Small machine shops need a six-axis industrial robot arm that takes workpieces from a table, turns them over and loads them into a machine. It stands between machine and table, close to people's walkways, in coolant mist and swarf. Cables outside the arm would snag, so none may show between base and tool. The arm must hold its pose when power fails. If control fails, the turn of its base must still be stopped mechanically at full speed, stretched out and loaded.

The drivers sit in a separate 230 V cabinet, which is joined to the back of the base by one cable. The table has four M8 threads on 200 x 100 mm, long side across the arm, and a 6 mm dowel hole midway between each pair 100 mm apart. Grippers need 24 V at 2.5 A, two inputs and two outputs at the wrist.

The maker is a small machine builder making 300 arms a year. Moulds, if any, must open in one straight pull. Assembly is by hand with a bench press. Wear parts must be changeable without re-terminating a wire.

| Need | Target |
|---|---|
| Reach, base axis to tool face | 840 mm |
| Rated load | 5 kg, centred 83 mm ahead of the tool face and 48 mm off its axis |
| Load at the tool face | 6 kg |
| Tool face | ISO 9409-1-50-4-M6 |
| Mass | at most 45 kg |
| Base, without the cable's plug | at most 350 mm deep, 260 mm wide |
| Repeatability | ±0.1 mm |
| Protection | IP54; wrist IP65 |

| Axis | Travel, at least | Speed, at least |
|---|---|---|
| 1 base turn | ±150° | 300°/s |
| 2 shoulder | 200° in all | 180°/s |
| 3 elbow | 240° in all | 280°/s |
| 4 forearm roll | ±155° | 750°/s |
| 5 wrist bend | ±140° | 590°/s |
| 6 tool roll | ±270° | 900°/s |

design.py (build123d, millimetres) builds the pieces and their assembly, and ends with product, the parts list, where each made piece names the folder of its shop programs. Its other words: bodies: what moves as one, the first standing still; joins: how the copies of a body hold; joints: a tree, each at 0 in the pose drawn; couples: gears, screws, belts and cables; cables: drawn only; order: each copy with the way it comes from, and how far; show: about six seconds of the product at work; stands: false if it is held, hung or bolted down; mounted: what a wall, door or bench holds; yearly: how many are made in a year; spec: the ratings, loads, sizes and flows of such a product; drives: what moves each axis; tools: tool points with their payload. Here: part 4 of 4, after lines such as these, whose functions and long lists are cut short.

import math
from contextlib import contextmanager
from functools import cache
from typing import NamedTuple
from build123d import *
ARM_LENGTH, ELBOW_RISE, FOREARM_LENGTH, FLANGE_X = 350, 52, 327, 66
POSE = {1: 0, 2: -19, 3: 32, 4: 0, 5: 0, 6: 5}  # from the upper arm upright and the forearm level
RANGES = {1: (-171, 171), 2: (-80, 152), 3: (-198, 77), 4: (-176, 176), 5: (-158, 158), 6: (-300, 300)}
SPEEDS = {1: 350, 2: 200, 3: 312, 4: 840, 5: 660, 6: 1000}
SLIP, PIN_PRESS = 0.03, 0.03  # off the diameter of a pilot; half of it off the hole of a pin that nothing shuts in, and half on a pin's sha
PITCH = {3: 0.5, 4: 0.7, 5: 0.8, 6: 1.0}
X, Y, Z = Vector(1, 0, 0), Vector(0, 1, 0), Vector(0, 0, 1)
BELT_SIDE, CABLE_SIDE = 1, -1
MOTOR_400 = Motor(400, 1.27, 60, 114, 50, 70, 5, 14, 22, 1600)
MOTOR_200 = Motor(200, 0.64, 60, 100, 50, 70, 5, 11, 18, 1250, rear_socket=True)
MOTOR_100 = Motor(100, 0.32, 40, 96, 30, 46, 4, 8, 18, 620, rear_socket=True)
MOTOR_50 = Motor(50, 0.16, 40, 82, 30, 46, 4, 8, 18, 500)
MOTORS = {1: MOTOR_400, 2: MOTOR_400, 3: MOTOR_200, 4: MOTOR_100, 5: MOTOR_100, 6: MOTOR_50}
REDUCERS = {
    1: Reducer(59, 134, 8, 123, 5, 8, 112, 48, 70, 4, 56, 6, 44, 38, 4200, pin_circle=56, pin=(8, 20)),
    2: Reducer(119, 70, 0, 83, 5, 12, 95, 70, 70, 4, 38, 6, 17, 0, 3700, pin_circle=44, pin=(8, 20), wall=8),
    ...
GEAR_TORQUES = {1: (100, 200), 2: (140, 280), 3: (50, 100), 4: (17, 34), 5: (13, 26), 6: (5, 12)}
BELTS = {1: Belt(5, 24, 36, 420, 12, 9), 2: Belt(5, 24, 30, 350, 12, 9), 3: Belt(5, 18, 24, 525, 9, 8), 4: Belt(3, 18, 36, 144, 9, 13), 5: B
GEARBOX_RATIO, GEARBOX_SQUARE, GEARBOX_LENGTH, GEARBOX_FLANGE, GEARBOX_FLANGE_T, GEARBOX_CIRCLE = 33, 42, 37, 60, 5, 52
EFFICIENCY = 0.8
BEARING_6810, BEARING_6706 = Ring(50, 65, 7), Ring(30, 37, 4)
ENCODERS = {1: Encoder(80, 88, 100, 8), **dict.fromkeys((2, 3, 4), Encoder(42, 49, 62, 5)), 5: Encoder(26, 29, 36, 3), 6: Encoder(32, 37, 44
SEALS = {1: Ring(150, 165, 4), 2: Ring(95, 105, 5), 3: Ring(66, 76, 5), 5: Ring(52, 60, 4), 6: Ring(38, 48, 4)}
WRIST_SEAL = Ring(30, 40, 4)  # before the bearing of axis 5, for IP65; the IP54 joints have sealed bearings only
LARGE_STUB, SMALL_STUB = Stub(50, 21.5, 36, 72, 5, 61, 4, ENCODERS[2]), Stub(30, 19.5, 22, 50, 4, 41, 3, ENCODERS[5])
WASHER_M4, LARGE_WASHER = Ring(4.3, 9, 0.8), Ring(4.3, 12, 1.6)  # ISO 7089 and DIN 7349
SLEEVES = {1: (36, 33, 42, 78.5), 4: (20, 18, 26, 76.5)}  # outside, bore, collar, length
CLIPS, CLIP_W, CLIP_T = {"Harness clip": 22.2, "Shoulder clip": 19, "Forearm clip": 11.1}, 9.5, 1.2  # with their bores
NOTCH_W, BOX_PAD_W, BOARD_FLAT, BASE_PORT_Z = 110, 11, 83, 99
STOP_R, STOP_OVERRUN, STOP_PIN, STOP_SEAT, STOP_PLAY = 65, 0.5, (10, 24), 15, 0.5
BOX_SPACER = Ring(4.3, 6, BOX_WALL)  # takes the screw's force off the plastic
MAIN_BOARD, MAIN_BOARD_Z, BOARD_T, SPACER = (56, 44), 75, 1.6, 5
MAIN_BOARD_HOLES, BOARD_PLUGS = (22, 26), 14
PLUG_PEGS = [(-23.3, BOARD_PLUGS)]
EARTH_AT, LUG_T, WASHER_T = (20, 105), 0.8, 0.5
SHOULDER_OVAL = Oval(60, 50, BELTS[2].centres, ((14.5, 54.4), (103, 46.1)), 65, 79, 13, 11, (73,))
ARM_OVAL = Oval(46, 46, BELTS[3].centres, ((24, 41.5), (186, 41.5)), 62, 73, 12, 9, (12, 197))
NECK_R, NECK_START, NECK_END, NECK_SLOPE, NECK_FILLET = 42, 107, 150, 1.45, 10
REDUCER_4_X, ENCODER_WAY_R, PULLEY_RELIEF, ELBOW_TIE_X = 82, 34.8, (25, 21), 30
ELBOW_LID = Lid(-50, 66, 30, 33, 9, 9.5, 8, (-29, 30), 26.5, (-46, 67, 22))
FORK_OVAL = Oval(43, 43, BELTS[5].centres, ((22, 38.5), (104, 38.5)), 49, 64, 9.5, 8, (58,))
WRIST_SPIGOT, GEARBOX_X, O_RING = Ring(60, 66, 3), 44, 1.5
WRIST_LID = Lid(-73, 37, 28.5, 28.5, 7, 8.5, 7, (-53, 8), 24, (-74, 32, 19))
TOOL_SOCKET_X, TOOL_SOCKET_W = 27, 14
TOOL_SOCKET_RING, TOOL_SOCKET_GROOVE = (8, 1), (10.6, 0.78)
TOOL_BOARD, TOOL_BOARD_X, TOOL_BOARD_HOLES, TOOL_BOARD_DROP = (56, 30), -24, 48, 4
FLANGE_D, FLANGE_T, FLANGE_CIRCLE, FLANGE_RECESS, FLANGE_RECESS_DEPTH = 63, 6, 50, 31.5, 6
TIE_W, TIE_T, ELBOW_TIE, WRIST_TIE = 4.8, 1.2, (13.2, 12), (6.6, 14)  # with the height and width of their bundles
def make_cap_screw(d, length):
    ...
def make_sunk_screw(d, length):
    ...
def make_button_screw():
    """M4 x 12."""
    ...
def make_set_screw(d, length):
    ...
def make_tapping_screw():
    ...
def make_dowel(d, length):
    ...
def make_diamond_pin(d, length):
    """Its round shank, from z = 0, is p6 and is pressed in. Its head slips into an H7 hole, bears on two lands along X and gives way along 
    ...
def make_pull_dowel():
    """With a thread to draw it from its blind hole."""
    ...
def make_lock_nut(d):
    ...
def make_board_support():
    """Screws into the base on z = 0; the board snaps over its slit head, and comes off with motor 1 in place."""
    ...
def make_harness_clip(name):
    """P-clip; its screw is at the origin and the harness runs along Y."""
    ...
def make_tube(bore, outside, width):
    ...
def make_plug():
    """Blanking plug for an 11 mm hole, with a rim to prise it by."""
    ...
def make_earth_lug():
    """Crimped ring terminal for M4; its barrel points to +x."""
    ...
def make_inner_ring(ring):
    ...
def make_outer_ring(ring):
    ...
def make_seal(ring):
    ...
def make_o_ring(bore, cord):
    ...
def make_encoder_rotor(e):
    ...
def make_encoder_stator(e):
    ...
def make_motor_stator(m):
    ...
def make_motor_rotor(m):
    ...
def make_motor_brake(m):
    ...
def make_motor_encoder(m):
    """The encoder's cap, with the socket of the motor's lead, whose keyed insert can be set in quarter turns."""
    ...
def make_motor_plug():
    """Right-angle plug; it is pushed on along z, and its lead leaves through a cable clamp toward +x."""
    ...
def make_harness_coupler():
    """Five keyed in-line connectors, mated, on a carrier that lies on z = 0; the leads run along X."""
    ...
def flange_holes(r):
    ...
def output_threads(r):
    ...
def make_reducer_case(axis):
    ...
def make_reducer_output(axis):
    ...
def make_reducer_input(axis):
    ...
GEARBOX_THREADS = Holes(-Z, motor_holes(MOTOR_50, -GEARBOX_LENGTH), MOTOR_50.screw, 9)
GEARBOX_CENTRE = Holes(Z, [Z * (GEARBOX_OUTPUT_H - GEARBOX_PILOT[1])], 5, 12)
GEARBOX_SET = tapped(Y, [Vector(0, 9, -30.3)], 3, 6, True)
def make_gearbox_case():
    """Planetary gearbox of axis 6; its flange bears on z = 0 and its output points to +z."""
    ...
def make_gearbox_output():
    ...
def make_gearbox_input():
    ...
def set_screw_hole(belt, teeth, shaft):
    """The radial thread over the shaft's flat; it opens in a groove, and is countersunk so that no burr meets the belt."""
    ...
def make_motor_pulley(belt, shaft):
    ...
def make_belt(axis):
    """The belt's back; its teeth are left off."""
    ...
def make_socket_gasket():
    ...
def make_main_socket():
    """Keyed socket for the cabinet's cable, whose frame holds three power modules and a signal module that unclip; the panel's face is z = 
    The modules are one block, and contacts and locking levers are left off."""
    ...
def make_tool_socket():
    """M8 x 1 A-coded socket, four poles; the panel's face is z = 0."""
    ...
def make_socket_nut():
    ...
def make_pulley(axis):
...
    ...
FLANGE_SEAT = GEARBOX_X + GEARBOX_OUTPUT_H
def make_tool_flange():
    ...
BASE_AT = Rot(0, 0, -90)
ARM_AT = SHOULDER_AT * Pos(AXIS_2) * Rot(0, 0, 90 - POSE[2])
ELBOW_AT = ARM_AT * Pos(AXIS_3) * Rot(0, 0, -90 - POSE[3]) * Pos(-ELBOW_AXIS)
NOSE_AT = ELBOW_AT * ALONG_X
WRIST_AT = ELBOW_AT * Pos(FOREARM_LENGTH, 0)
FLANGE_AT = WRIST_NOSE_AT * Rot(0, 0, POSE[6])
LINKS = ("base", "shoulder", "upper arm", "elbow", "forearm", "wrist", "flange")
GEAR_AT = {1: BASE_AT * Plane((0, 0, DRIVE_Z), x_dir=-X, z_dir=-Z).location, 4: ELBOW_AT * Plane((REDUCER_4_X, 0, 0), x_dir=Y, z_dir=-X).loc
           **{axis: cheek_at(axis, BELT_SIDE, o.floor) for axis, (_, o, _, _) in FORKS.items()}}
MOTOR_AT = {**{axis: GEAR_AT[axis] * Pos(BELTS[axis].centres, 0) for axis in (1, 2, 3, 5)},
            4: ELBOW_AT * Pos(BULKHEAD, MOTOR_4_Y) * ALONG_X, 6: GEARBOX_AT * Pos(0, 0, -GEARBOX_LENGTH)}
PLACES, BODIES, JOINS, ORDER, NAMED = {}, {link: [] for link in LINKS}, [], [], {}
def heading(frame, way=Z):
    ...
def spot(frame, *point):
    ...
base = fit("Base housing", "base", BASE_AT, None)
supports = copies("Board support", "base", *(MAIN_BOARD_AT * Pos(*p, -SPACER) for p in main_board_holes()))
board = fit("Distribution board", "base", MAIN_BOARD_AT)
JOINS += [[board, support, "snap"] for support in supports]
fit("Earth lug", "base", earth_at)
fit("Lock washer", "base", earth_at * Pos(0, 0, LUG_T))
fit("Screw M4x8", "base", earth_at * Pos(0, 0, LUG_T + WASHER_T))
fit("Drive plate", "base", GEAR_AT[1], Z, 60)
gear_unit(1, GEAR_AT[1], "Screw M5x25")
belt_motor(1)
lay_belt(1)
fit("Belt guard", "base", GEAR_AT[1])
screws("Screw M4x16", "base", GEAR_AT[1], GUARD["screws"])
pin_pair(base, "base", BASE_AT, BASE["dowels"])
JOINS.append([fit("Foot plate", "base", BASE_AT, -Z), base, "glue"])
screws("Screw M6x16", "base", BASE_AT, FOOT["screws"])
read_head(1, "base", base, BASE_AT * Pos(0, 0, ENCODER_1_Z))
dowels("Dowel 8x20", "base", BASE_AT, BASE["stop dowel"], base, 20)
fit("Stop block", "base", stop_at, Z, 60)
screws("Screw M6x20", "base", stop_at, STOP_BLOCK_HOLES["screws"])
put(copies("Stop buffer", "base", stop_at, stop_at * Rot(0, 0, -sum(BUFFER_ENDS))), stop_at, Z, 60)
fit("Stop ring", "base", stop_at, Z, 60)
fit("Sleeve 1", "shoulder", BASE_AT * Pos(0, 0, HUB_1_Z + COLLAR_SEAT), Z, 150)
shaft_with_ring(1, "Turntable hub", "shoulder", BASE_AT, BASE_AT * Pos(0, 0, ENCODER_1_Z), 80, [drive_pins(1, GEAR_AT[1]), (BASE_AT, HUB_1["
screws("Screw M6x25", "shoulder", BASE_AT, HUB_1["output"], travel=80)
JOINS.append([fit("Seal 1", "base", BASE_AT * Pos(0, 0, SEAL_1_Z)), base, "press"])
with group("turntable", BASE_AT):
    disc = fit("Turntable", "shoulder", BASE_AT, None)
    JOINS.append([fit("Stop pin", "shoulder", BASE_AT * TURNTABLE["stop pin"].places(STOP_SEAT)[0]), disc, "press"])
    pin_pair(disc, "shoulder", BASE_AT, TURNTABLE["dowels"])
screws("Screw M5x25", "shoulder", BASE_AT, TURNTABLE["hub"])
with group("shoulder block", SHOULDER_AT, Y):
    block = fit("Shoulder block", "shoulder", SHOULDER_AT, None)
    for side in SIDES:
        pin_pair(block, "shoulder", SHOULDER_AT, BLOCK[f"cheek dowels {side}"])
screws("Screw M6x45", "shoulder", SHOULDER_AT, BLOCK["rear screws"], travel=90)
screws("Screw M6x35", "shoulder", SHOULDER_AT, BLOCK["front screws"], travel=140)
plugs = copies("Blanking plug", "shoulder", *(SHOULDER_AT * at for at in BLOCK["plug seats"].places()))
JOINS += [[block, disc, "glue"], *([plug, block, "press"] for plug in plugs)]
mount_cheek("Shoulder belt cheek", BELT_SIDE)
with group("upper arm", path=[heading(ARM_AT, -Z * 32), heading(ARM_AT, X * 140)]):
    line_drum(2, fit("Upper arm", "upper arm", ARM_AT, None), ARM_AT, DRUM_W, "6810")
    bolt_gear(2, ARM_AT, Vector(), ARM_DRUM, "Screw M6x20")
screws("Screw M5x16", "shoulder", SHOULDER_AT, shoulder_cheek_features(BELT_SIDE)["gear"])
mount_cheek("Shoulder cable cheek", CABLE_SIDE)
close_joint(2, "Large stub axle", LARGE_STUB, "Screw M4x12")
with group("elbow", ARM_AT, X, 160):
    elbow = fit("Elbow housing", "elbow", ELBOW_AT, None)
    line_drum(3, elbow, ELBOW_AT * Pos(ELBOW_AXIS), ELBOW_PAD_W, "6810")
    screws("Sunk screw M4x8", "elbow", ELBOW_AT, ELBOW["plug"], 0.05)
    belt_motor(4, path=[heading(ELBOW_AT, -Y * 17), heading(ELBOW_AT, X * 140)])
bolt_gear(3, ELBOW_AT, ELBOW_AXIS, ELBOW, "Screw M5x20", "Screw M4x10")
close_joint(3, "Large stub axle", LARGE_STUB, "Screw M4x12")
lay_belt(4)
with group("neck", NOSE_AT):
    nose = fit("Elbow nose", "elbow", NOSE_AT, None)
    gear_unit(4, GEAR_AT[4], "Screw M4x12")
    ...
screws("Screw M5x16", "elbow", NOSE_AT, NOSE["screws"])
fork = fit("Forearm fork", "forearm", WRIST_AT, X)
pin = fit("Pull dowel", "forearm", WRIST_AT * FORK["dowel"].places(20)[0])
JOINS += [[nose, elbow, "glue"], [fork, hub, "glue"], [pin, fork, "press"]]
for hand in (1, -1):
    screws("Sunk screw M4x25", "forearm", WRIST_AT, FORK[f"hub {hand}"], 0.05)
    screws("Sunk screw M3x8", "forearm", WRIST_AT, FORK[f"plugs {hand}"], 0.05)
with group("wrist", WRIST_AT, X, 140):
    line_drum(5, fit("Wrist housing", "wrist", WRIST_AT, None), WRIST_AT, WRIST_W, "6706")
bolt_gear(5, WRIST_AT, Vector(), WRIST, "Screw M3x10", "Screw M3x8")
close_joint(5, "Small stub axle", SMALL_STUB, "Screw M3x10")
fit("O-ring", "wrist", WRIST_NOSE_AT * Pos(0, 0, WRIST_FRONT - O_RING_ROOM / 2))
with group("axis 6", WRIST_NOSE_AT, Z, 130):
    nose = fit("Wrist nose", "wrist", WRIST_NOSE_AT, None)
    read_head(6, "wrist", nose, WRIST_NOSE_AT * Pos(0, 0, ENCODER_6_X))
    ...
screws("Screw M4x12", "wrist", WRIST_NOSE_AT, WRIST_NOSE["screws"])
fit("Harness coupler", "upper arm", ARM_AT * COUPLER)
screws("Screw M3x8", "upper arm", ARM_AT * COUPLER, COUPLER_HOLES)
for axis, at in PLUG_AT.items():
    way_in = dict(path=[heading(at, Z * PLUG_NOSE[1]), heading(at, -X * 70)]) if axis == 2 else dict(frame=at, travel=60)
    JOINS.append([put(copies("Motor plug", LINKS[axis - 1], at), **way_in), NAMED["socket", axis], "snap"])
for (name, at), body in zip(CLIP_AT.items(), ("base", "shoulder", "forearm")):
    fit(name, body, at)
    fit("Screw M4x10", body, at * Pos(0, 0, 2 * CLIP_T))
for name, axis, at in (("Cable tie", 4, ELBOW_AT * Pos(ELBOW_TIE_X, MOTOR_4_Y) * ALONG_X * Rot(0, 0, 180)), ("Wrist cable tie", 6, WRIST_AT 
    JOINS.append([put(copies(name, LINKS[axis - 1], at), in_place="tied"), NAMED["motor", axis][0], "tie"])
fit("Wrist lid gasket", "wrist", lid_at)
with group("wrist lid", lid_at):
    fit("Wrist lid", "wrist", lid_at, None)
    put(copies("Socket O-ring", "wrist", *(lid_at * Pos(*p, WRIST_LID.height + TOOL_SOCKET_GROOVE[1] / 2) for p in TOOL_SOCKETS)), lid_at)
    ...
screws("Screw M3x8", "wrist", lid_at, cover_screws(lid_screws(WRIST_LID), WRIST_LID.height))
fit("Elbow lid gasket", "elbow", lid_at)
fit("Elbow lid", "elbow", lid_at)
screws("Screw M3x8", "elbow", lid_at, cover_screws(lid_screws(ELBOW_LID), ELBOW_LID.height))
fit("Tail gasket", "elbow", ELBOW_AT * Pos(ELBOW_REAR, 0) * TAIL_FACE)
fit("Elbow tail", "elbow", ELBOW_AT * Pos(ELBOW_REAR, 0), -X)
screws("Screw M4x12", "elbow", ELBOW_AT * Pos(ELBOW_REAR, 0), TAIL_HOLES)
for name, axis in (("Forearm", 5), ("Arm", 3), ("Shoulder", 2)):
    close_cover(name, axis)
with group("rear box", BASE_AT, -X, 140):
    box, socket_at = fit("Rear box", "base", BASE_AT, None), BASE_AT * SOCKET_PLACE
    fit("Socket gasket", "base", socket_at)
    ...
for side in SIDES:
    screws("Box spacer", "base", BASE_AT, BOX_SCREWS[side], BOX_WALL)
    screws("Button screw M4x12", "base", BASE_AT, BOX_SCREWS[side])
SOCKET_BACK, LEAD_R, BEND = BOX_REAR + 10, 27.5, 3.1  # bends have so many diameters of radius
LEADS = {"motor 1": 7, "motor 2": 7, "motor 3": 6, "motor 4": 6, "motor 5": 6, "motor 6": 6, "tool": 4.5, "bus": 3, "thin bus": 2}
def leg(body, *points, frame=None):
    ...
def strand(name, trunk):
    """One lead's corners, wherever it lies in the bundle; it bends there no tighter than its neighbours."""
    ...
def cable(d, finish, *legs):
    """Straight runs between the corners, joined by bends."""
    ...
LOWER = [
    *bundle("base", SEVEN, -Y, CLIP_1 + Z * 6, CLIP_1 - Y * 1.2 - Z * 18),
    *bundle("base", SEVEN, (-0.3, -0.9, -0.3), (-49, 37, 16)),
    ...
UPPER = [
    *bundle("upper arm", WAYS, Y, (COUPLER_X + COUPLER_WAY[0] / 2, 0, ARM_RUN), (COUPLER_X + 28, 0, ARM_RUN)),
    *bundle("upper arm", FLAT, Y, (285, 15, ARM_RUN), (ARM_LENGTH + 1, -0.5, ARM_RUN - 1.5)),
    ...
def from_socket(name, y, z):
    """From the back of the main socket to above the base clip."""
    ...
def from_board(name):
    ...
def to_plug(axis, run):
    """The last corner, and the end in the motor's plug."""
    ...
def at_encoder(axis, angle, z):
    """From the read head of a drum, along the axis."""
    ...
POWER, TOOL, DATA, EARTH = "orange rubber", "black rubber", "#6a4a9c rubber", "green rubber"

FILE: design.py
CABLES = [
    cable(LEADS["motor 1"], POWER, leg("base", (SOCKET_BACK, 36, 114)), to_plug(1, 26)),
    cable(LEADS["motor 2"], POWER, from_socket("motor 2", 46, 98), strand("motor 2", LOWER), to_plug(2, 28)),
    cable(LEADS["motor 3"], POWER, from_socket("motor 3", 34, 73), strand("motor 3", LOWER), to_plug(3, 18)),
    *(cable(LEADS[name], POWER, from_socket(name, y, z), strand(name, LOWER)) for name, y, z in (("motor 4", 36, 84), ("motor 5", 40.5, 73), ("motor 6", 47, 73))),
    cable(LEADS["motor 4"], POWER, strand("motor 4", UPPER), leg("elbow", (-12, 2, -4)), to_plug(4, 21)),
    cable(LEADS["motor 5"], POWER, strand("motor 5", UPPER)[:-1], to_plug(5, 23.5)),
    cable(LEADS["motor 6"], POWER, strand("motor 6", UPPER), leg("wrist", (-39, -2.4, -23.4)), to_plug(6, 22)),
    cable(LEADS["bus"], TOOL, leg("base", (SOCKET_BACK, 29, 92), (-140, 38, 92), (-93, 41, MAIN_BOARD_Z + BOARD_PLUGS), (-93, 27, MAIN_BOARD_Z + BOARD_PLUGS))),
    cable(LEADS["tool"], TOOL, from_socket("tool", 43, 84), strand("tool", LOWER)),
    cable(LEADS["tool"], TOOL, strand("tool", UPPER), leg("wrist", (-42, 3, -23.4), (-42, 31, -20), (-14, 31, -3))),
    *(cable(2.5, TOOL, leg("wrist", (-3.5, 33, hand * 9.5), (TOOL_SOCKET_X, 33, hand * TOOL_SOCKET_W), (TOOL_SOCKET_X, 42.5, hand * TOOL_SOCKET_W))) for hand in (1, -1)),
    cable(2.6, EARTH, leg("base", *((x, y, EARTH_AT[1]) for x, y in ((SOCKET_BACK, 41.5), (-BOARD_FLAT - 2.3, 41.5), (-BOARD_FLAT - 2.3, EARTH_AT[0] + 9))))),
    cable(LEADS["thin bus"], DATA, leg("base", (-93, 0, BASE_PORT_Z - 7), (-93, 0, BASE_PORT_Z), (-47, 0, BASE_PORT_Z), (-47, 0, ENCODER_1_Z))),
    cable(LEADS["bus"], DATA, from_board("bus"), strand("bus", LOWER)[:12], leg("upper arm", (2, 13.5, -28)), at_encoder(2, 125, -28)[::-1]),
    cable(LEADS["bus"], DATA, at_encoder(2, -35, -30), strand("bus", LOWER)[14:]),
    cable(LEADS["bus"], DATA, strand("bus", UPPER), leg("elbow", (13, 7, -9), (ELBOW_TIE_X + 12, 7, -9), (ELBOW_TIE_X + 12, -7, -21.5), (17.5, -7, -23)), at_encoder(3, 56, -22)[::-1]),
    cable(LEADS["thin bus"], DATA, at_encoder(3, 49, -12), leg("elbow", (18, -8, -12), (56, -8, -12), (56, -ENCODER_WAY_R, 0), (127.5, -ENCODER_WAY_R, 0),
                                                             (134.5, -LEAD_R, 0), (ENCODER_4_X, -LEAD_R, 0))),
    cable(LEADS["thin bus"], DATA, at_encoder(3, 42, -7.5), strand("thin bus", UPPER)[:-2], leg("wrist", (7.3, 0.9, -22)), at_encoder(5, 75, -22)[::-1]),
    cable(LEADS["thin bus"], DATA, at_encoder(5, 40, -23), leg("wrist", (12, 23.6, -22), (22, 23.6, -11), (46.5, 23.6, -11), (46.5, 17.5, -8.3))),
]


def placed(piece, shape):
    return [place * shape for place in PLACES[piece]]


if __name__ == "__main__":
    assembly = Compound(children=[
        *placed("Foot plate", make_foot_plate()),  # Foot plate
        *placed("Base housing", make_base_housing()),  # Base housing
        *placed("Rear box", make_rear_box()),  # Rear box
        *placed("Box seal", make_box_seal()),  # Box seal
        *placed("Drive plate", make_drive_plate()),  # Drive plate
        *placed("Belt guard", make_belt_guard()),  # Belt guard
        *placed("Stop block", make_stop_block()),  # Stop block
        *placed("Stop buffer", make_stop_buffer()),  # Stop buffer
        *placed("Stop ring", make_stop_ring()),  # Stop ring
        *placed("Turntable hub", make_turntable_hub()),  # Turntable hub
        *placed("Turntable", make_turntable()),  # Turntable
        *placed("Shoulder block", make_shoulder_block()),  # Shoulder block
        *placed("Shoulder belt cheek", make_shoulder_cheek(BELT_SIDE)),  # Shoulder belt cheek
        *placed("Shoulder cable cheek", make_shoulder_cheek(CABLE_SIDE)),  # Shoulder cable cheek
        *placed("Upper arm", make_upper_arm()),  # Upper arm
        *placed("Elbow housing", make_elbow_housing()),  # Elbow housing
        *placed("Elbow tail", make_elbow_tail()),  # Elbow tail
        *placed("Tail gasket", make_tail_gasket()),  # Tail gasket
        *placed("Elbow nose", make_elbow_nose()),  # Elbow nose
        *placed("Forearm hub", make_forearm_hub()),  # Forearm hub
        *placed("Forearm fork", make_forearm_fork()),  # Forearm fork
        *placed("Wrist housing", make_wrist_housing()),  # Wrist housing
        *placed("Wrist nose", make_wrist_nose()),  # Wrist nose
        *placed("Tool flange", make_tool_flange()),  # Tool flange
        *placed("Cable guide", make_cable_guide()),  # Cable guide
        *placed("Shoulder belt cover", make_cover(SHOULDER_OVAL, BELT_SIDE)),  # Shoulder belt cover
        *placed("Shoulder cable cover", make_cover(SHOULDER_OVAL, CABLE_SIDE)),  # Shoulder cable cover
        *placed("Shoulder gasket", make_cover_gasket(SHOULDER_OVAL)),  # Shoulder gasket
        *placed("Arm belt cover", make_cover(ARM_OVAL, BELT_SIDE)),  # Arm belt cover
        *placed("Arm cable cover", make_cover(ARM_OVAL, CABLE_SIDE)),  # Arm cable cover

        *placed("Arm gasket", make_cover_gasket(ARM_OVAL)),  # Arm gasket
        *placed("Forearm belt cover", make_cover(FORK_OVAL, BELT_SIDE)),  # Forearm belt cover
        *placed("Forearm cable cover", make_cover(FORK_OVAL, CABLE_SIDE)),  # Forearm cable cover
        *placed("Forearm gasket", make_cover_gasket(FORK_OVAL)),  # Forearm gasket
        *placed("Elbow lid", make_lid(ELBOW_LID)),  # Elbow lid
        *placed("Elbow lid gasket", make_lid_gasket(ELBOW_LID)),  # Elbow lid gasket
        *placed("Wrist lid", make_lid(WRIST_LID)),  # Wrist lid
        *placed("Wrist lid gasket", make_lid_gasket(WRIST_LID)),  # Wrist lid gasket
        *placed("Large stub axle", make_stub_axle(LARGE_STUB)),  # Large stub axle
        *placed("Small stub axle", make_stub_axle(SMALL_STUB)),  # Small stub axle
        *placed("Large motor plate", make_motor_plate(True)),  # Large motor plate
        *placed("Small motor plate", make_motor_plate(False)),  # Small motor plate
        *placed("Elbow motor plate", make_elbow_motor_plate()),  # Elbow motor plate
        *placed("Sleeve 1", make_sleeve(1)),  # Sleeve 1
        *placed("Sleeve 4", make_sleeve(4)),  # Sleeve 4
        *placed("Pulley 1", make_pulley(1)),  # Pulley 1
        *placed("Pulley 2", make_pulley(2)),  # Pulley 2
        *placed("Pulley 3", make_pulley(3)),  # Pulley 3
        *placed("Pulley 4", make_pulley(4)),  # Pulley 4
        *placed("Pulley 5", make_pulley(5)),  # Pulley 5
        *placed("Distribution board", make_board(MAIN_BOARD, main_board_holes(), PLUG_PEGS)),  # Distribution board
        *placed("Tool board", make_board(TOOL_BOARD, tool_board_holes())),  # Tool board
        *placed("Motor 400 W stator", make_motor_stator(MOTOR_400)),  # Motor 400 W stator
        *placed("Motor 400 W rotor", make_motor_rotor(MOTOR_400)),  # Motor 400 W rotor
        *placed("Motor 400 W brake", make_motor_brake(MOTOR_400)),  # Motor 400 W brake
        *placed("Motor 400 W encoder", make_motor_encoder(MOTOR_400)),  # Motor 400 W encoder
        *placed("Motor 200 W stator", make_motor_stator(MOTOR_200)),  # Motor 200 W stator
        *placed("Motor 200 W rotor", make_motor_rotor(MOTOR_200)),  # Motor 200 W rotor
        *placed("Motor 200 W brake", make_motor_brake(MOTOR_200)),  # Motor 200 W brake
        *placed("Motor 200 W encoder", make_motor_encoder(MOTOR_200)),  # Motor 200 W encoder
        *placed("Motor 100 W stator", make_motor_stator(MOTOR_100)),  # Motor 100 W stator
        *placed("Motor 100 W rotor", make_motor_rotor(MOTOR_100)),  # Motor 100 W rotor
        *placed("Motor 100 W brake", make_motor_brake(MOTOR_100)),  # Motor 100 W brake
        *placed("Motor 100 W encoder", make_motor_encoder(MOTOR_100)),  # Motor 100 W encoder
        *placed("Motor 50 W stator", make_motor_stator(MOTOR_50)),  # Motor 50 W stator
        *placed("Motor 50 W rotor", make_motor_rotor(MOTOR_50)),  # Motor 50 W rotor
        *placed("Motor 50 W brake", make_motor_brake(MOTOR_50)),  # Motor 50 W brake
        *placed("Motor 50 W encoder", make_motor_encoder(MOTOR_50)),  # Motor 50 W encoder
        *placed("Reducer 1 case", make_reducer_case(1)),  # Reducer 1 case
        *placed("Reducer 1 output", make_reducer_output(1)),  # Reducer 1 output
        *placed("Reducer 1 input", make_reducer_input(1)),  # Reducer 1 input
        *placed("Reducer 2 case", make_reducer_case(2)),  # Reducer 2 case
        *placed("Reducer 2 output", make_reducer_output(2)),  # Reducer 2 output
        *placed("Reducer 2 input", make_reducer_input(2)),  # Reducer 2 input
        *placed("Reducer 3 case", make_reducer_case(3)),  # Reducer 3 case
        *placed("Reducer 3 output", make_reducer_output(3)),  # Reducer 3 output
        *placed("Reducer 3 input", make_reducer_input(3)),  # Reducer 3 input
        *placed("Reducer 4 case", make_reducer_case(4)),  # Reducer 4 case
        *placed("Reducer 4 output", make_reducer_output(4)),  # Reducer 4 output
        *placed("Reducer 4 input", make_reducer_input(4)),  # Reducer 4 input
        *placed("Reducer 5 case", make_reducer_case(5)),  # Reducer 5 case
        *placed("Reducer 5 output", make_reducer_output(5)),  # Reducer 5 output
        *placed("Reducer 5 input", make_reducer_input(5)),  # Reducer 5 input
        *placed("Gearbox case", make_gearbox_case()),  # Gearbox case
        *placed("Gearbox output", make_gearbox_output()),  # Gearbox output
        *placed("Gearbox input", make_gearbox_input()),  # Gearbox input
        *placed("Motor pulley 24T 5M", make_motor_pulley(BELTS[1], MOTORS[1].shaft)),  # Motor pulley 24T 5M
        *placed("Motor pulley 18T 5M", make_motor_pulley(BELTS[3], MOTORS[3].shaft)),  # Motor pulley 18T 5M
        *placed("Motor pulley 18T 3M", make_motor_pulley(BELTS[4], MOTORS[4].shaft)),  # Motor pulley 18T 3M
        *placed("Motor pulley 20T 3M", make_motor_pulley(BELTS[5], MOTORS[5].shaft)),  # Motor pulley 20T 3M
        *placed("Belt 1", make_belt(1)),  # Belt 1
        *placed("Belt 2", make_belt(2)),  # Belt 2
        *placed("Belt 3", make_belt(3)),  # Belt 3
        *placed("Belt 4", make_belt(4)),  # Belt 4
        *placed("Belt 5", make_belt(5)),  # Belt 5
        *placed("Bearing 6810 outer", make_outer_ring(BEARING_6810)),  # Bearing 6810 outer
        *placed("Bearing 6810 inner", make_inner_ring(BEARING_6810)),  # Bearing 6810 inner
        *placed("Bearing 6706 outer", make_outer_ring(BEARING_6706)),  # Bearing 6706 outer
        *placed("Bearing 6706 inner", make_inner_ring(BEARING_6706)),  # Bearing 6706 inner
        *placed("Encoder 80 stator", make_encoder_stator(ENCODERS[1])),  # Encoder 80 stator
        *placed("Encoder 80 rotor", make_encoder_rotor(ENCODERS[1])),  # Encoder 80 rotor
        *placed("Encoder 42 stator", make_encoder_stator(ENCODERS[2])),  # Encoder 42 stator
        *placed("Encoder 42 rotor", make_encoder_rotor(ENCODERS[2])),  # Encoder 42 rotor
        *placed("Encoder 26 stator", make_encoder_stator(ENCODERS[5])),  # Encoder 26 stator
        *placed("Encoder 26 rotor", make_encoder_rotor(ENCODERS[5])),  # Encoder 26 rotor
        *placed("Encoder 32 stator", make_encoder_stator(ENCODERS[6])),  # Encoder 32 stator
        *placed("Encoder 32 rotor", make_encoder_rotor(ENCODERS[6])),  # Encoder 32 rotor
        *placed("Seal 1", make_seal(SEALS[1])),  # Seal 1
        *placed("Seal 2", make_seal(SEALS[2])),  # Seal 2
        *placed("Seal 3", make_seal(SEALS[3])),  # Seal 3
        *placed("Seal 5", make_seal(SEALS[5])),  # Seal 5
        *placed("Seal 6", make_seal(SEALS[6])),  # Seal 6
        *placed("Wrist seal", make_seal(WRIST_SEAL)),  # Wrist seal
        *placed("O-ring", make_o_ring(WRIST_SPIGOT.outside, O_RING)),  # O-ring
        *placed("Socket O-ring", make_o_ring(*TOOL_SOCKET_RING)),  # Socket O-ring
        *placed("Socket gasket", make_socket_gasket()),  # Socket gasket
        *placed("Main socket", make_main_socket()),  # Main socket
        *placed("Tool socket", make_tool_socket()),  # Tool socket
        *placed("Socket nut", make_socket_nut()),  # Socket nut
        *placed("Board support", make_board_support()),  # Board support
        *placed("Motor plug", make_motor_plug()),  # Motor plug
        *placed("Harness coupler", make_harness_coupler()),  # Harness coupler
        *placed("Harness clip", make_harness_clip("Harness clip")),  # Harness clip
        *placed("Shoulder clip", make_harness_clip("Shoulder clip")),  # Shoulder clip
        *placed("Forearm clip", make_harness_clip("Forearm clip")),  # Forearm clip
        *placed("Cable tie", make_cable_tie(MOTORS[4], *ELBOW_TIE)),  # Cable tie
        *placed("Wrist cable tie", make_cable_tie(MOTORS[6], *WRIST_TIE)),  # Wrist cable tie
        *placed("Earth lug", make_earth_lug()),  # Earth lug
        *placed("Lock washer", make_tube(4.3, 8, WASHER_T)),  # Lock washer
        *placed("Washer M4", make_tube(*WASHER_M4)),  # Washer M4
        *placed("Large washer", make_tube(*LARGE_WASHER)),  # Large washer
        *placed("Box spacer", make_tube(*BOX_SPACER)),  # Box spacer
        *placed("Nut M3", make_lock_nut(3)),  # Nut M3
        *placed("Nut M4", make_lock_nut(4)),  # Nut M4
        *placed("Blanking plug", make_plug()),  # Blanking plug
        *placed("Tapping screw", make_tapping_screw()),  # Tapping screw
        *placed("Pull dowel", make_pull_dowel()),  # Pull dowel
        *placed("Dowel 6x16", make_dowel(6, 16)),  # Dowel 6x16
        *placed("Dowel 8x20", make_dowel(8, 20)),  # Dowel 8x20
        *placed("Diamond pin 4x10", make_diamond_pin(4, 10)),  # Diamond pin 4x10
        *placed("Diamond pin 6x16", make_diamond_pin(6, 16)),  # Diamond pin 6x16
        *placed("Diamond pin 8x20", make_diamond_pin(8, 20)),  # Diamond pin 8x20
        *placed("Stop pin", make_dowel(STOP_PIN[0] + PIN_PRESS / 2, STOP_PIN[1])),  # Stop pin
        *placed("Button screw M4x12", make_button_screw()),  # Button screw M4x12
        *placed("Screw M3x8", make_cap_screw(3, 8)),  # Screw M3x8
        *placed("Screw M3x10", make_cap_screw(3, 10)),  # Screw M3x10
        *placed("Screw M4x8", make_cap_screw(4, 8)),  # Screw M4x8
        *placed("Screw M4x10", make_cap_screw(4, 10)),  # Screw M4x10
        *placed("Screw M4x12", make_cap_screw(4, 12)),  # Screw M4x12
        *placed("Screw M4x14", make_cap_screw(4, 14)),  # Screw M4x14
        *placed("Screw M4x16", make_cap_screw(4, 16)),  # Screw M4x16
        *placed("Screw M4x30", make_cap_screw(4, 30)),  # Screw M4x30
        *placed("Screw M5x12", make_cap_screw(5, 12)),  # Screw M5x12
        *placed("Screw M5x16", make_cap_screw(5, 16)),  # Screw M5x16
        *placed("Screw M5x20", make_cap_screw(5, 20)),  # Screw M5x20
        *placed("Screw M5x25", make_cap_screw(5, 25)),  # Screw M5x25
        *placed("Screw M6x16", make_cap_screw(6, 16)),  # Screw M6x16
        *placed("Screw M6x20", make_cap_screw(6, 20)),  # Screw M6x20
        *placed("Screw M6x25", make_cap_screw(6, 25)),  # Screw M6x25
        *placed("Screw M6x30", make_cap_screw(6, 30)),  # Screw M6x30
        *placed("Screw M6x35", make_cap_screw(6, 35)),  # Screw M6x35
        *placed("Screw M6x45", make_cap_screw(6, 45)),  # Screw M6x45
        *placed("Set screw M3x3", make_set_screw(3, 3)),  # Set screw M3x3
        *placed("Set screw M4x4", make_set_screw(4, 4)),  # Set screw M4x4
        *placed("Sunk screw M3x8", make_sunk_screw(3, 8)),  # Sunk screw M3x8
        *placed("Sunk screw M4x8", make_sunk_screw(4, 8)),  # Sunk screw M4x8
        *placed("Sunk screw M4x25", make_sunk_screw(4, 25)),  # Sunk screw M4x25
        *placed("Sunk screw M5x25", make_sunk_screw(5, 25)),  # Sunk screw M5x25
    ])


# ================================================================ product
BLACK, ANODISED, TURQUOISE = "#303033 paint", "#303033 anodised aluminium", "#25a4b0 plastic"
CAST, WROUGHT = "aluminium A356", "aluminium 6061-T6"
MADE = {
    (CAST, BLACK): ("Base housing", "Shoulder block", "Shoulder belt cheek", "Shoulder cable cheek", "Upper arm", "Elbow housing", "Forearm fork", "Wrist housing"),
    (WROUGHT, BLACK): ("Foot plate", "Elbow nose", "Wrist nose"),
    (WROUGHT, ANODISED): ("Turntable", "Small stub axle", *(f"Pulley {axis}" for axis in BELTS)),  # hard, where a lip or a belt runs
    ("aluminium 7075-T6", ANODISED): ("Tool flange",),
    (WROUGHT, "aluminium"): ("Drive plate", "Turntable hub", "Forearm hub", "Large stub axle", "Stop ring", "Stop block", "Large motor plate", "Small motor plate", "Elbow motor plate",
                             "Cable guide", *(f"Sleeve {axis}" for axis in SLEEVES)),
    ("TPU", "#c8a040 rubber"): ("Stop buffer",),
    ("PC-ABS", TURQUOISE): tuple(f"{link} {kind} cover" for link in ("Shoulder", "Arm", "Forearm") for kind in ("belt", "cable")),
    ("PC-ABS V0", "#303033 plastic"): ("Rear box", "Belt guard", "Elbow lid", "Elbow tail", "Wrist lid"),
    ("foam", "black rubber"): ("Shoulder gasket", "Arm gasket", "Forearm gasket", "Elbow lid gasket", "Wrist lid gasket", "Tail gasket", "Socket gasket", "Box seal"),
    ("FR4", "green plastic"): ("Distribution board", "Tool board"),
}
STANDARDS = {"Screw": "ISO4762", "Sunk screw": "ISO10642", "Button screw": "ISO7380", "Set screw": "ISO4026", "Dowel": "ISO2338", "Washer": "ISO7089", "Nut": "ISO10511"}


def threads(holes):
    return [{"male": False, "d": holes.d, "pitch": PITCH[holes.d], "from": list(p), "to": list(p - holes.way * holes.depth)} for p in holes.points]


def unit(name, grams, parts, material="steel", **more):
    """The parts of one bought unit: piece, share of the mass, finish."""
    return {piece: {"bought": name, "material": material, "grams": round(grams * share, 1), "finish": finish, **({"threads": more[tag]} if (tag := piece.split()[-1]) in more else {})}
            for piece, share, finish in parts}


pieces = {name: {"folder": name.lower().replace(" ", "_"), "material": material, "finish": finish} for (material, finish), names in MADE.items() for name in names}
for name in PLACES:
    kind, _, size = name.rpartition(" ")
    if kind in STANDARDS:
        pieces[name] = {"bought": f"{STANDARDS[kind]} {size}", "finish": "steel" if kind == "Dowel" else "blackened steel"}
    elif kind == "Diamond pin":
        pieces[name] = {"bought": f"hardened diamond locating pin {size}, shank p6, head {SLIP} under", "material": "bearing steel 100Cr6", "finish": "steel"}
for m in dict.fromkeys(MOTORS.values()):
    name = f"Motor {m.watts} W"
    pieces |= unit(f"AC servo motor 230 V {m.watts} W, {m.torque} Nm, 3000 rpm (6000 at most), {m.square} mm flange, with 24 V spring brake, encoder and PTC thermal protector", m.grams,
                   [(f"{name} stator", 0.55, "black paint"), (f"{name} rotor", 0.2, "steel"), (f"{name} brake", 0.2, "zinc steel"), (f"{name} encoder", 0.05, "red plastic")])
for axis, r in REDUCERS.items():
    b, name, output = BELTS[axis], f"Reducer {axis}", 0.2 if axis == 1 else 0.33
    pieces |= unit(f"cycloidal reducer {r.ratio}:1, {r.body} mm, with crossed roller output bearing" + (f" and {r.hollow} mm hollow shaft" if r.hollow else ""), r.grams,
                   [(f"{name} case", 0.88 - output, "blackened steel"), (f"{name} output", output, "steel"), (f"{name} input", 0.12, "steel")], output=threads(output_threads(r)),
                   **({"case": threads(flange_holes(r))} if r.wall else {}))
    pieces[f"Belt {axis}"] = {"bought": f"timing belt HTD {b.length}-{b.pitch}M-{b.width}, steel cord", "material": "rubber", "finish": "black rubber"}
    pieces[NAMED["motor pulley", axis].rpartition("-")[0]] = {"bought": f"timing pulley HTD {b.motor_teeth}-{b.pitch}M, flanged, bore {MOTORS[axis].shaft}", "material": "aluminium",
                                                              "finish": "aluminium", "threads": threads(set_screw_hole(b, b.motor_teeth, MOTORS[axis].shaft))}
pieces |= unit(f"planetary gearbox {GEARBOX_RATIO}:1, {GEARBOX_SQUARE} mm, flange output with crossed roller bearing", 340,
               [("Gearbox case", 0.55, "blackened steel"), ("Gearbox output", 0.25, "steel"), ("Gearbox input", 0.2, "steel")], case=threads(GEARBOX_THREADS),
               output=threads(GEARBOX_CENTRE), input=threads(GEARBOX_SET))
for size, name, grams in (("6810", "ball bearing 6810-2RS C3 50x65x7", 52), ("6706", "ball bearing 6706-2RS 30x37x4", 8)):
    pieces |= unit(name, grams, [(f"Bearing {size} outer", 0.7, "steel"), (f"Bearing {size} inner", 0.3, "steel")])
for e in dict.fromkeys(ENCODERS.values()):
    pieces[f"Encoder {e.bore} rotor"] = {"bought": f"code ring {e.bore}x{e.ring}x{e.width}", "material": "aluminium", "finish": "brass"}
    pieces[f"Encoder {e.bore} stator"] = {"bought": f"absolute encoder read head {e.outside}x{e.width}, 19 bit, 5 V, RS-485", "material": "FR4", "finish": "green plastic"}
for name, ring in {**{f"Seal {axis}": ring for axis, ring in SEALS.items()}, "Wrist seal": WRIST_SEAL}.items():
    pieces[name] = {"bought": f"radial shaft seal {ring.bore}x{ring.outside}x{ring.width} NBR", "material": "rubber NBR", "finish": "black rubber"}
for name, bore in CLIPS.items():
    pieces[name] = {"bought": f"nylon P-clip for a {bore} mm bundle", "material": "PA6", "finish": "white plastic"}
for name in ("Cable tie", "Wrist cable tie"):
    pieces[name] = {"bought": f"cable tie {TIE_W}x200, heat-stabilised", "material": "PA6", "finish": "white plastic", "flexible": True}
pieces |= {
    "O-ring": {"bought": f"ORING {WRIST_SPIGOT.outside}x{O_RING}"},
    "Socket O-ring": {"bought": "ORING {}x{}".format(*TOOL_SOCKET_RING)},
    "Tapping screw": {"bought": "TAPPING 2.9x9.5"},
    "Board support": {"bought": f"snap-in board support {SPACER} mm with M3 stud", "material": "PA6", "finish": "white plastic",
                      "threads": [{"male": True, "d": 3, "pitch": PITCH[3], "from": [0, 0, 0], "to": [0, 0, -5]}]},
    "Motor plug": {"bought": "right-angle motor plug, 8-pole, keyed, latching, with cable clamp, 400 V 9 A", "material": "PA6", "finish": "black plastic"},
    "Harness coupler": {"bought": "five keyed in-line connectors on a carrier, 8-pole, 400 V 5 A", "material": "PA6", "finish": "black plastic", "grams": 30},
    "Stop pin": {"bought": "hardened dowel pin ISO 8734 A, {}x{}".format(*STOP_PIN), "material": "bearing steel 100Cr6", "finish": "steel"},
    "Box spacer": {"bought": "compression limiter {}x{}x{}".format(*BOX_SPACER), "material": "steel", "finish": "zinc steel"},
    "Large washer": {"bought": "heavy washer DIN 7349, 4.3x12x1.6", "material": "steel", "finish": "zinc steel"},
    "Pull dowel": {"bought": "dowel pin DIN 7979 D, 4x20", "material": "steel", "finish": "steel"},
    "Earth lug": {"bought": "ring terminal M4, 1.5 mm2, earth", "material": "copper", "finish": "zinc steel"},
    "Lock washer": {"bought": "toothed lock washer DIN 6798 A4.3", "material": "spring steel", "finish": "zinc steel"},
    "Blanking plug": {"bought": "flanged blanking plug for an 11 mm hole", "material": "rubber EPDM", "finish": "black rubber"},
    "Main socket": {"bought": "panel connector size 16 B, keyed, IP65, with clip-in modules: three 8-pole power modules, 400 V 16 A, and one 36-pole signal module, 32 V 4 A",
                    "material": "aluminium", "finish": "dark grey paint", "grams": 240},
    "Tool socket": {"bought": "M8 panel socket, 4-pole, A-coded, 4 A, IP67", "material": "brass", "finish": "chrome", "grams": 6,
                    "threads": [{"male": True, "d": 8, "pitch": 0.5, "from": [0, 0, 0], "to": [0, 0, -9]}]},
    "Socket nut": {"bought": "panel nut M8x0.5", "material": "brass", "finish": "chrome", "threads": [{"male": False, "d": 8, "pitch": 0.5, "from": [0, 0, 2], "to": [0, 0, 0]}]},
}

AXES = {1: (BASE_AT, Z), 2: (ARM_AT, -Z), 3: (ELBOW_AT * Pos(ELBOW_AXIS), -Z), 4: (NOSE_AT * Pos(0, 0, NECK_END), Z), 5: (WRIST_AT, -Z), 6: (FLANGE_AT * Pos(0, 0, FLANGE_SEAT), Z)}
GEARING = {**{axis: r.ratio * BELTS[axis].teeth / BELTS[axis].motor_teeth for axis, r in REDUCERS.items()}, 6: GEARBOX_RATIO}
joints, couples, drives = [], [], []
for axis, (frame, way) in AXES.items():
    name, host, line = f"axis {axis}", LINKS[axis - 1], heading(frame, way)
    joints.append({"name": name, "type": "hinge", "on": host, "moves": LINKS[axis], "at": spot(frame, 0, 0, 0), "axis": line, "range": [end - POSE[axis] for end in RANGES[axis]]})
    joints.append({"name": f"rotor {axis}", "type": "hinge", "on": host, "moves": f"rotor {axis}", "at": spot(MOTOR_AT[axis], 0, 0, 0), "axis": line})
    if axis in BELTS:
        joints.append({"name": f"input {axis}", "type": "hinge", "on": host, "moves": f"input {axis}", "at": spot(GEAR_AT[axis], 0, 0, 0), "axis": line})
        couples.append({"follows": f"input {axis}", "drive": name, "ratio": -REDUCERS[axis].ratio, "between": NAMED["gear", axis], "unit": True})
        couples.append({"follows": f"rotor {axis}", "drive": f"input {axis}", "between": [NAMED["motor pulley", axis], NAMED["pulley", axis]], "belt": NAMED["belt", axis]})
    else:
        couples.append({"follows": f"rotor {axis}", "drive": name, "ratio": GEARBOX_RATIO, "between": NAMED["gear", axis], "unit": True})
    rated, peak = (round(min(overload * MOTORS[axis].torque * GEARING[axis] * EFFICIENCY, limit), 1) for overload, limit in zip((1, 3), GEAR_TORQUES[axis]))
    drives.append({"joint": name, "by": NAMED["motor", axis], "rated": rated, "peak": peak, "speed": SPEEDS[axis], "brake": True})


def pose(*angles):
    return {f"axis {axis}": angle - POSE[axis] for axis, angle in zip(POSE, angles)}


product = {
    "name": "Six-axis industrial robot arm",
    "yearly": 300,
    "pieces": pieces,
    "bodies": BODIES,
    "joins": JOINS,
    # each range is free of its own two links; the controller keeps the forearm off the base, which axis 2 can reach with the elbow bent,
    # and its covers off the crossbar, which axis 3 can reach with axis 4 turned
    "joints": joints,
    "couples": couples,
    "drives": drives,
    # 6 kg on the flange's face; the drives also carry the rated 5 kg at 83 ahead of it and 48 off its axis
    "tools": [{"on": flange, "at": spot(FLANGE_AT, 0, 0, FLANGE_X), "payload_kg": 6}],
    "cables": CABLES,
    "order": ORDER,
    "show": [{"move": pose(-60, 35, 10, 0, 45, -60), "seconds": 1.3}, {"move": pose(-60, 55, 10, 0, 25, -60), "seconds": 0.6},
             {"move": pose(-20, 0, -10, 0, 70, 30), "seconds": 0.9}, {"move": pose(115, 25, -25, 90, -60, 240), "seconds": 1.5},
             {"move": pose(115, 45, -40, 90, -30, 240), "seconds": 0.6}, {"move": pose(*POSE.values()), "seconds": 1.5}],
    "stands": False,
    "mounted": ["Foot plate-1"],
    # the whole arm's rating; the wrist, with lip seals on both sides of axis 5 and on axis 6, is built to IP65
    "spec": {"grams": 40000, "ip": 54, "mates": [["Tool flange-1", f"PCD {FLANGE_CIRCLE}"]]},
}
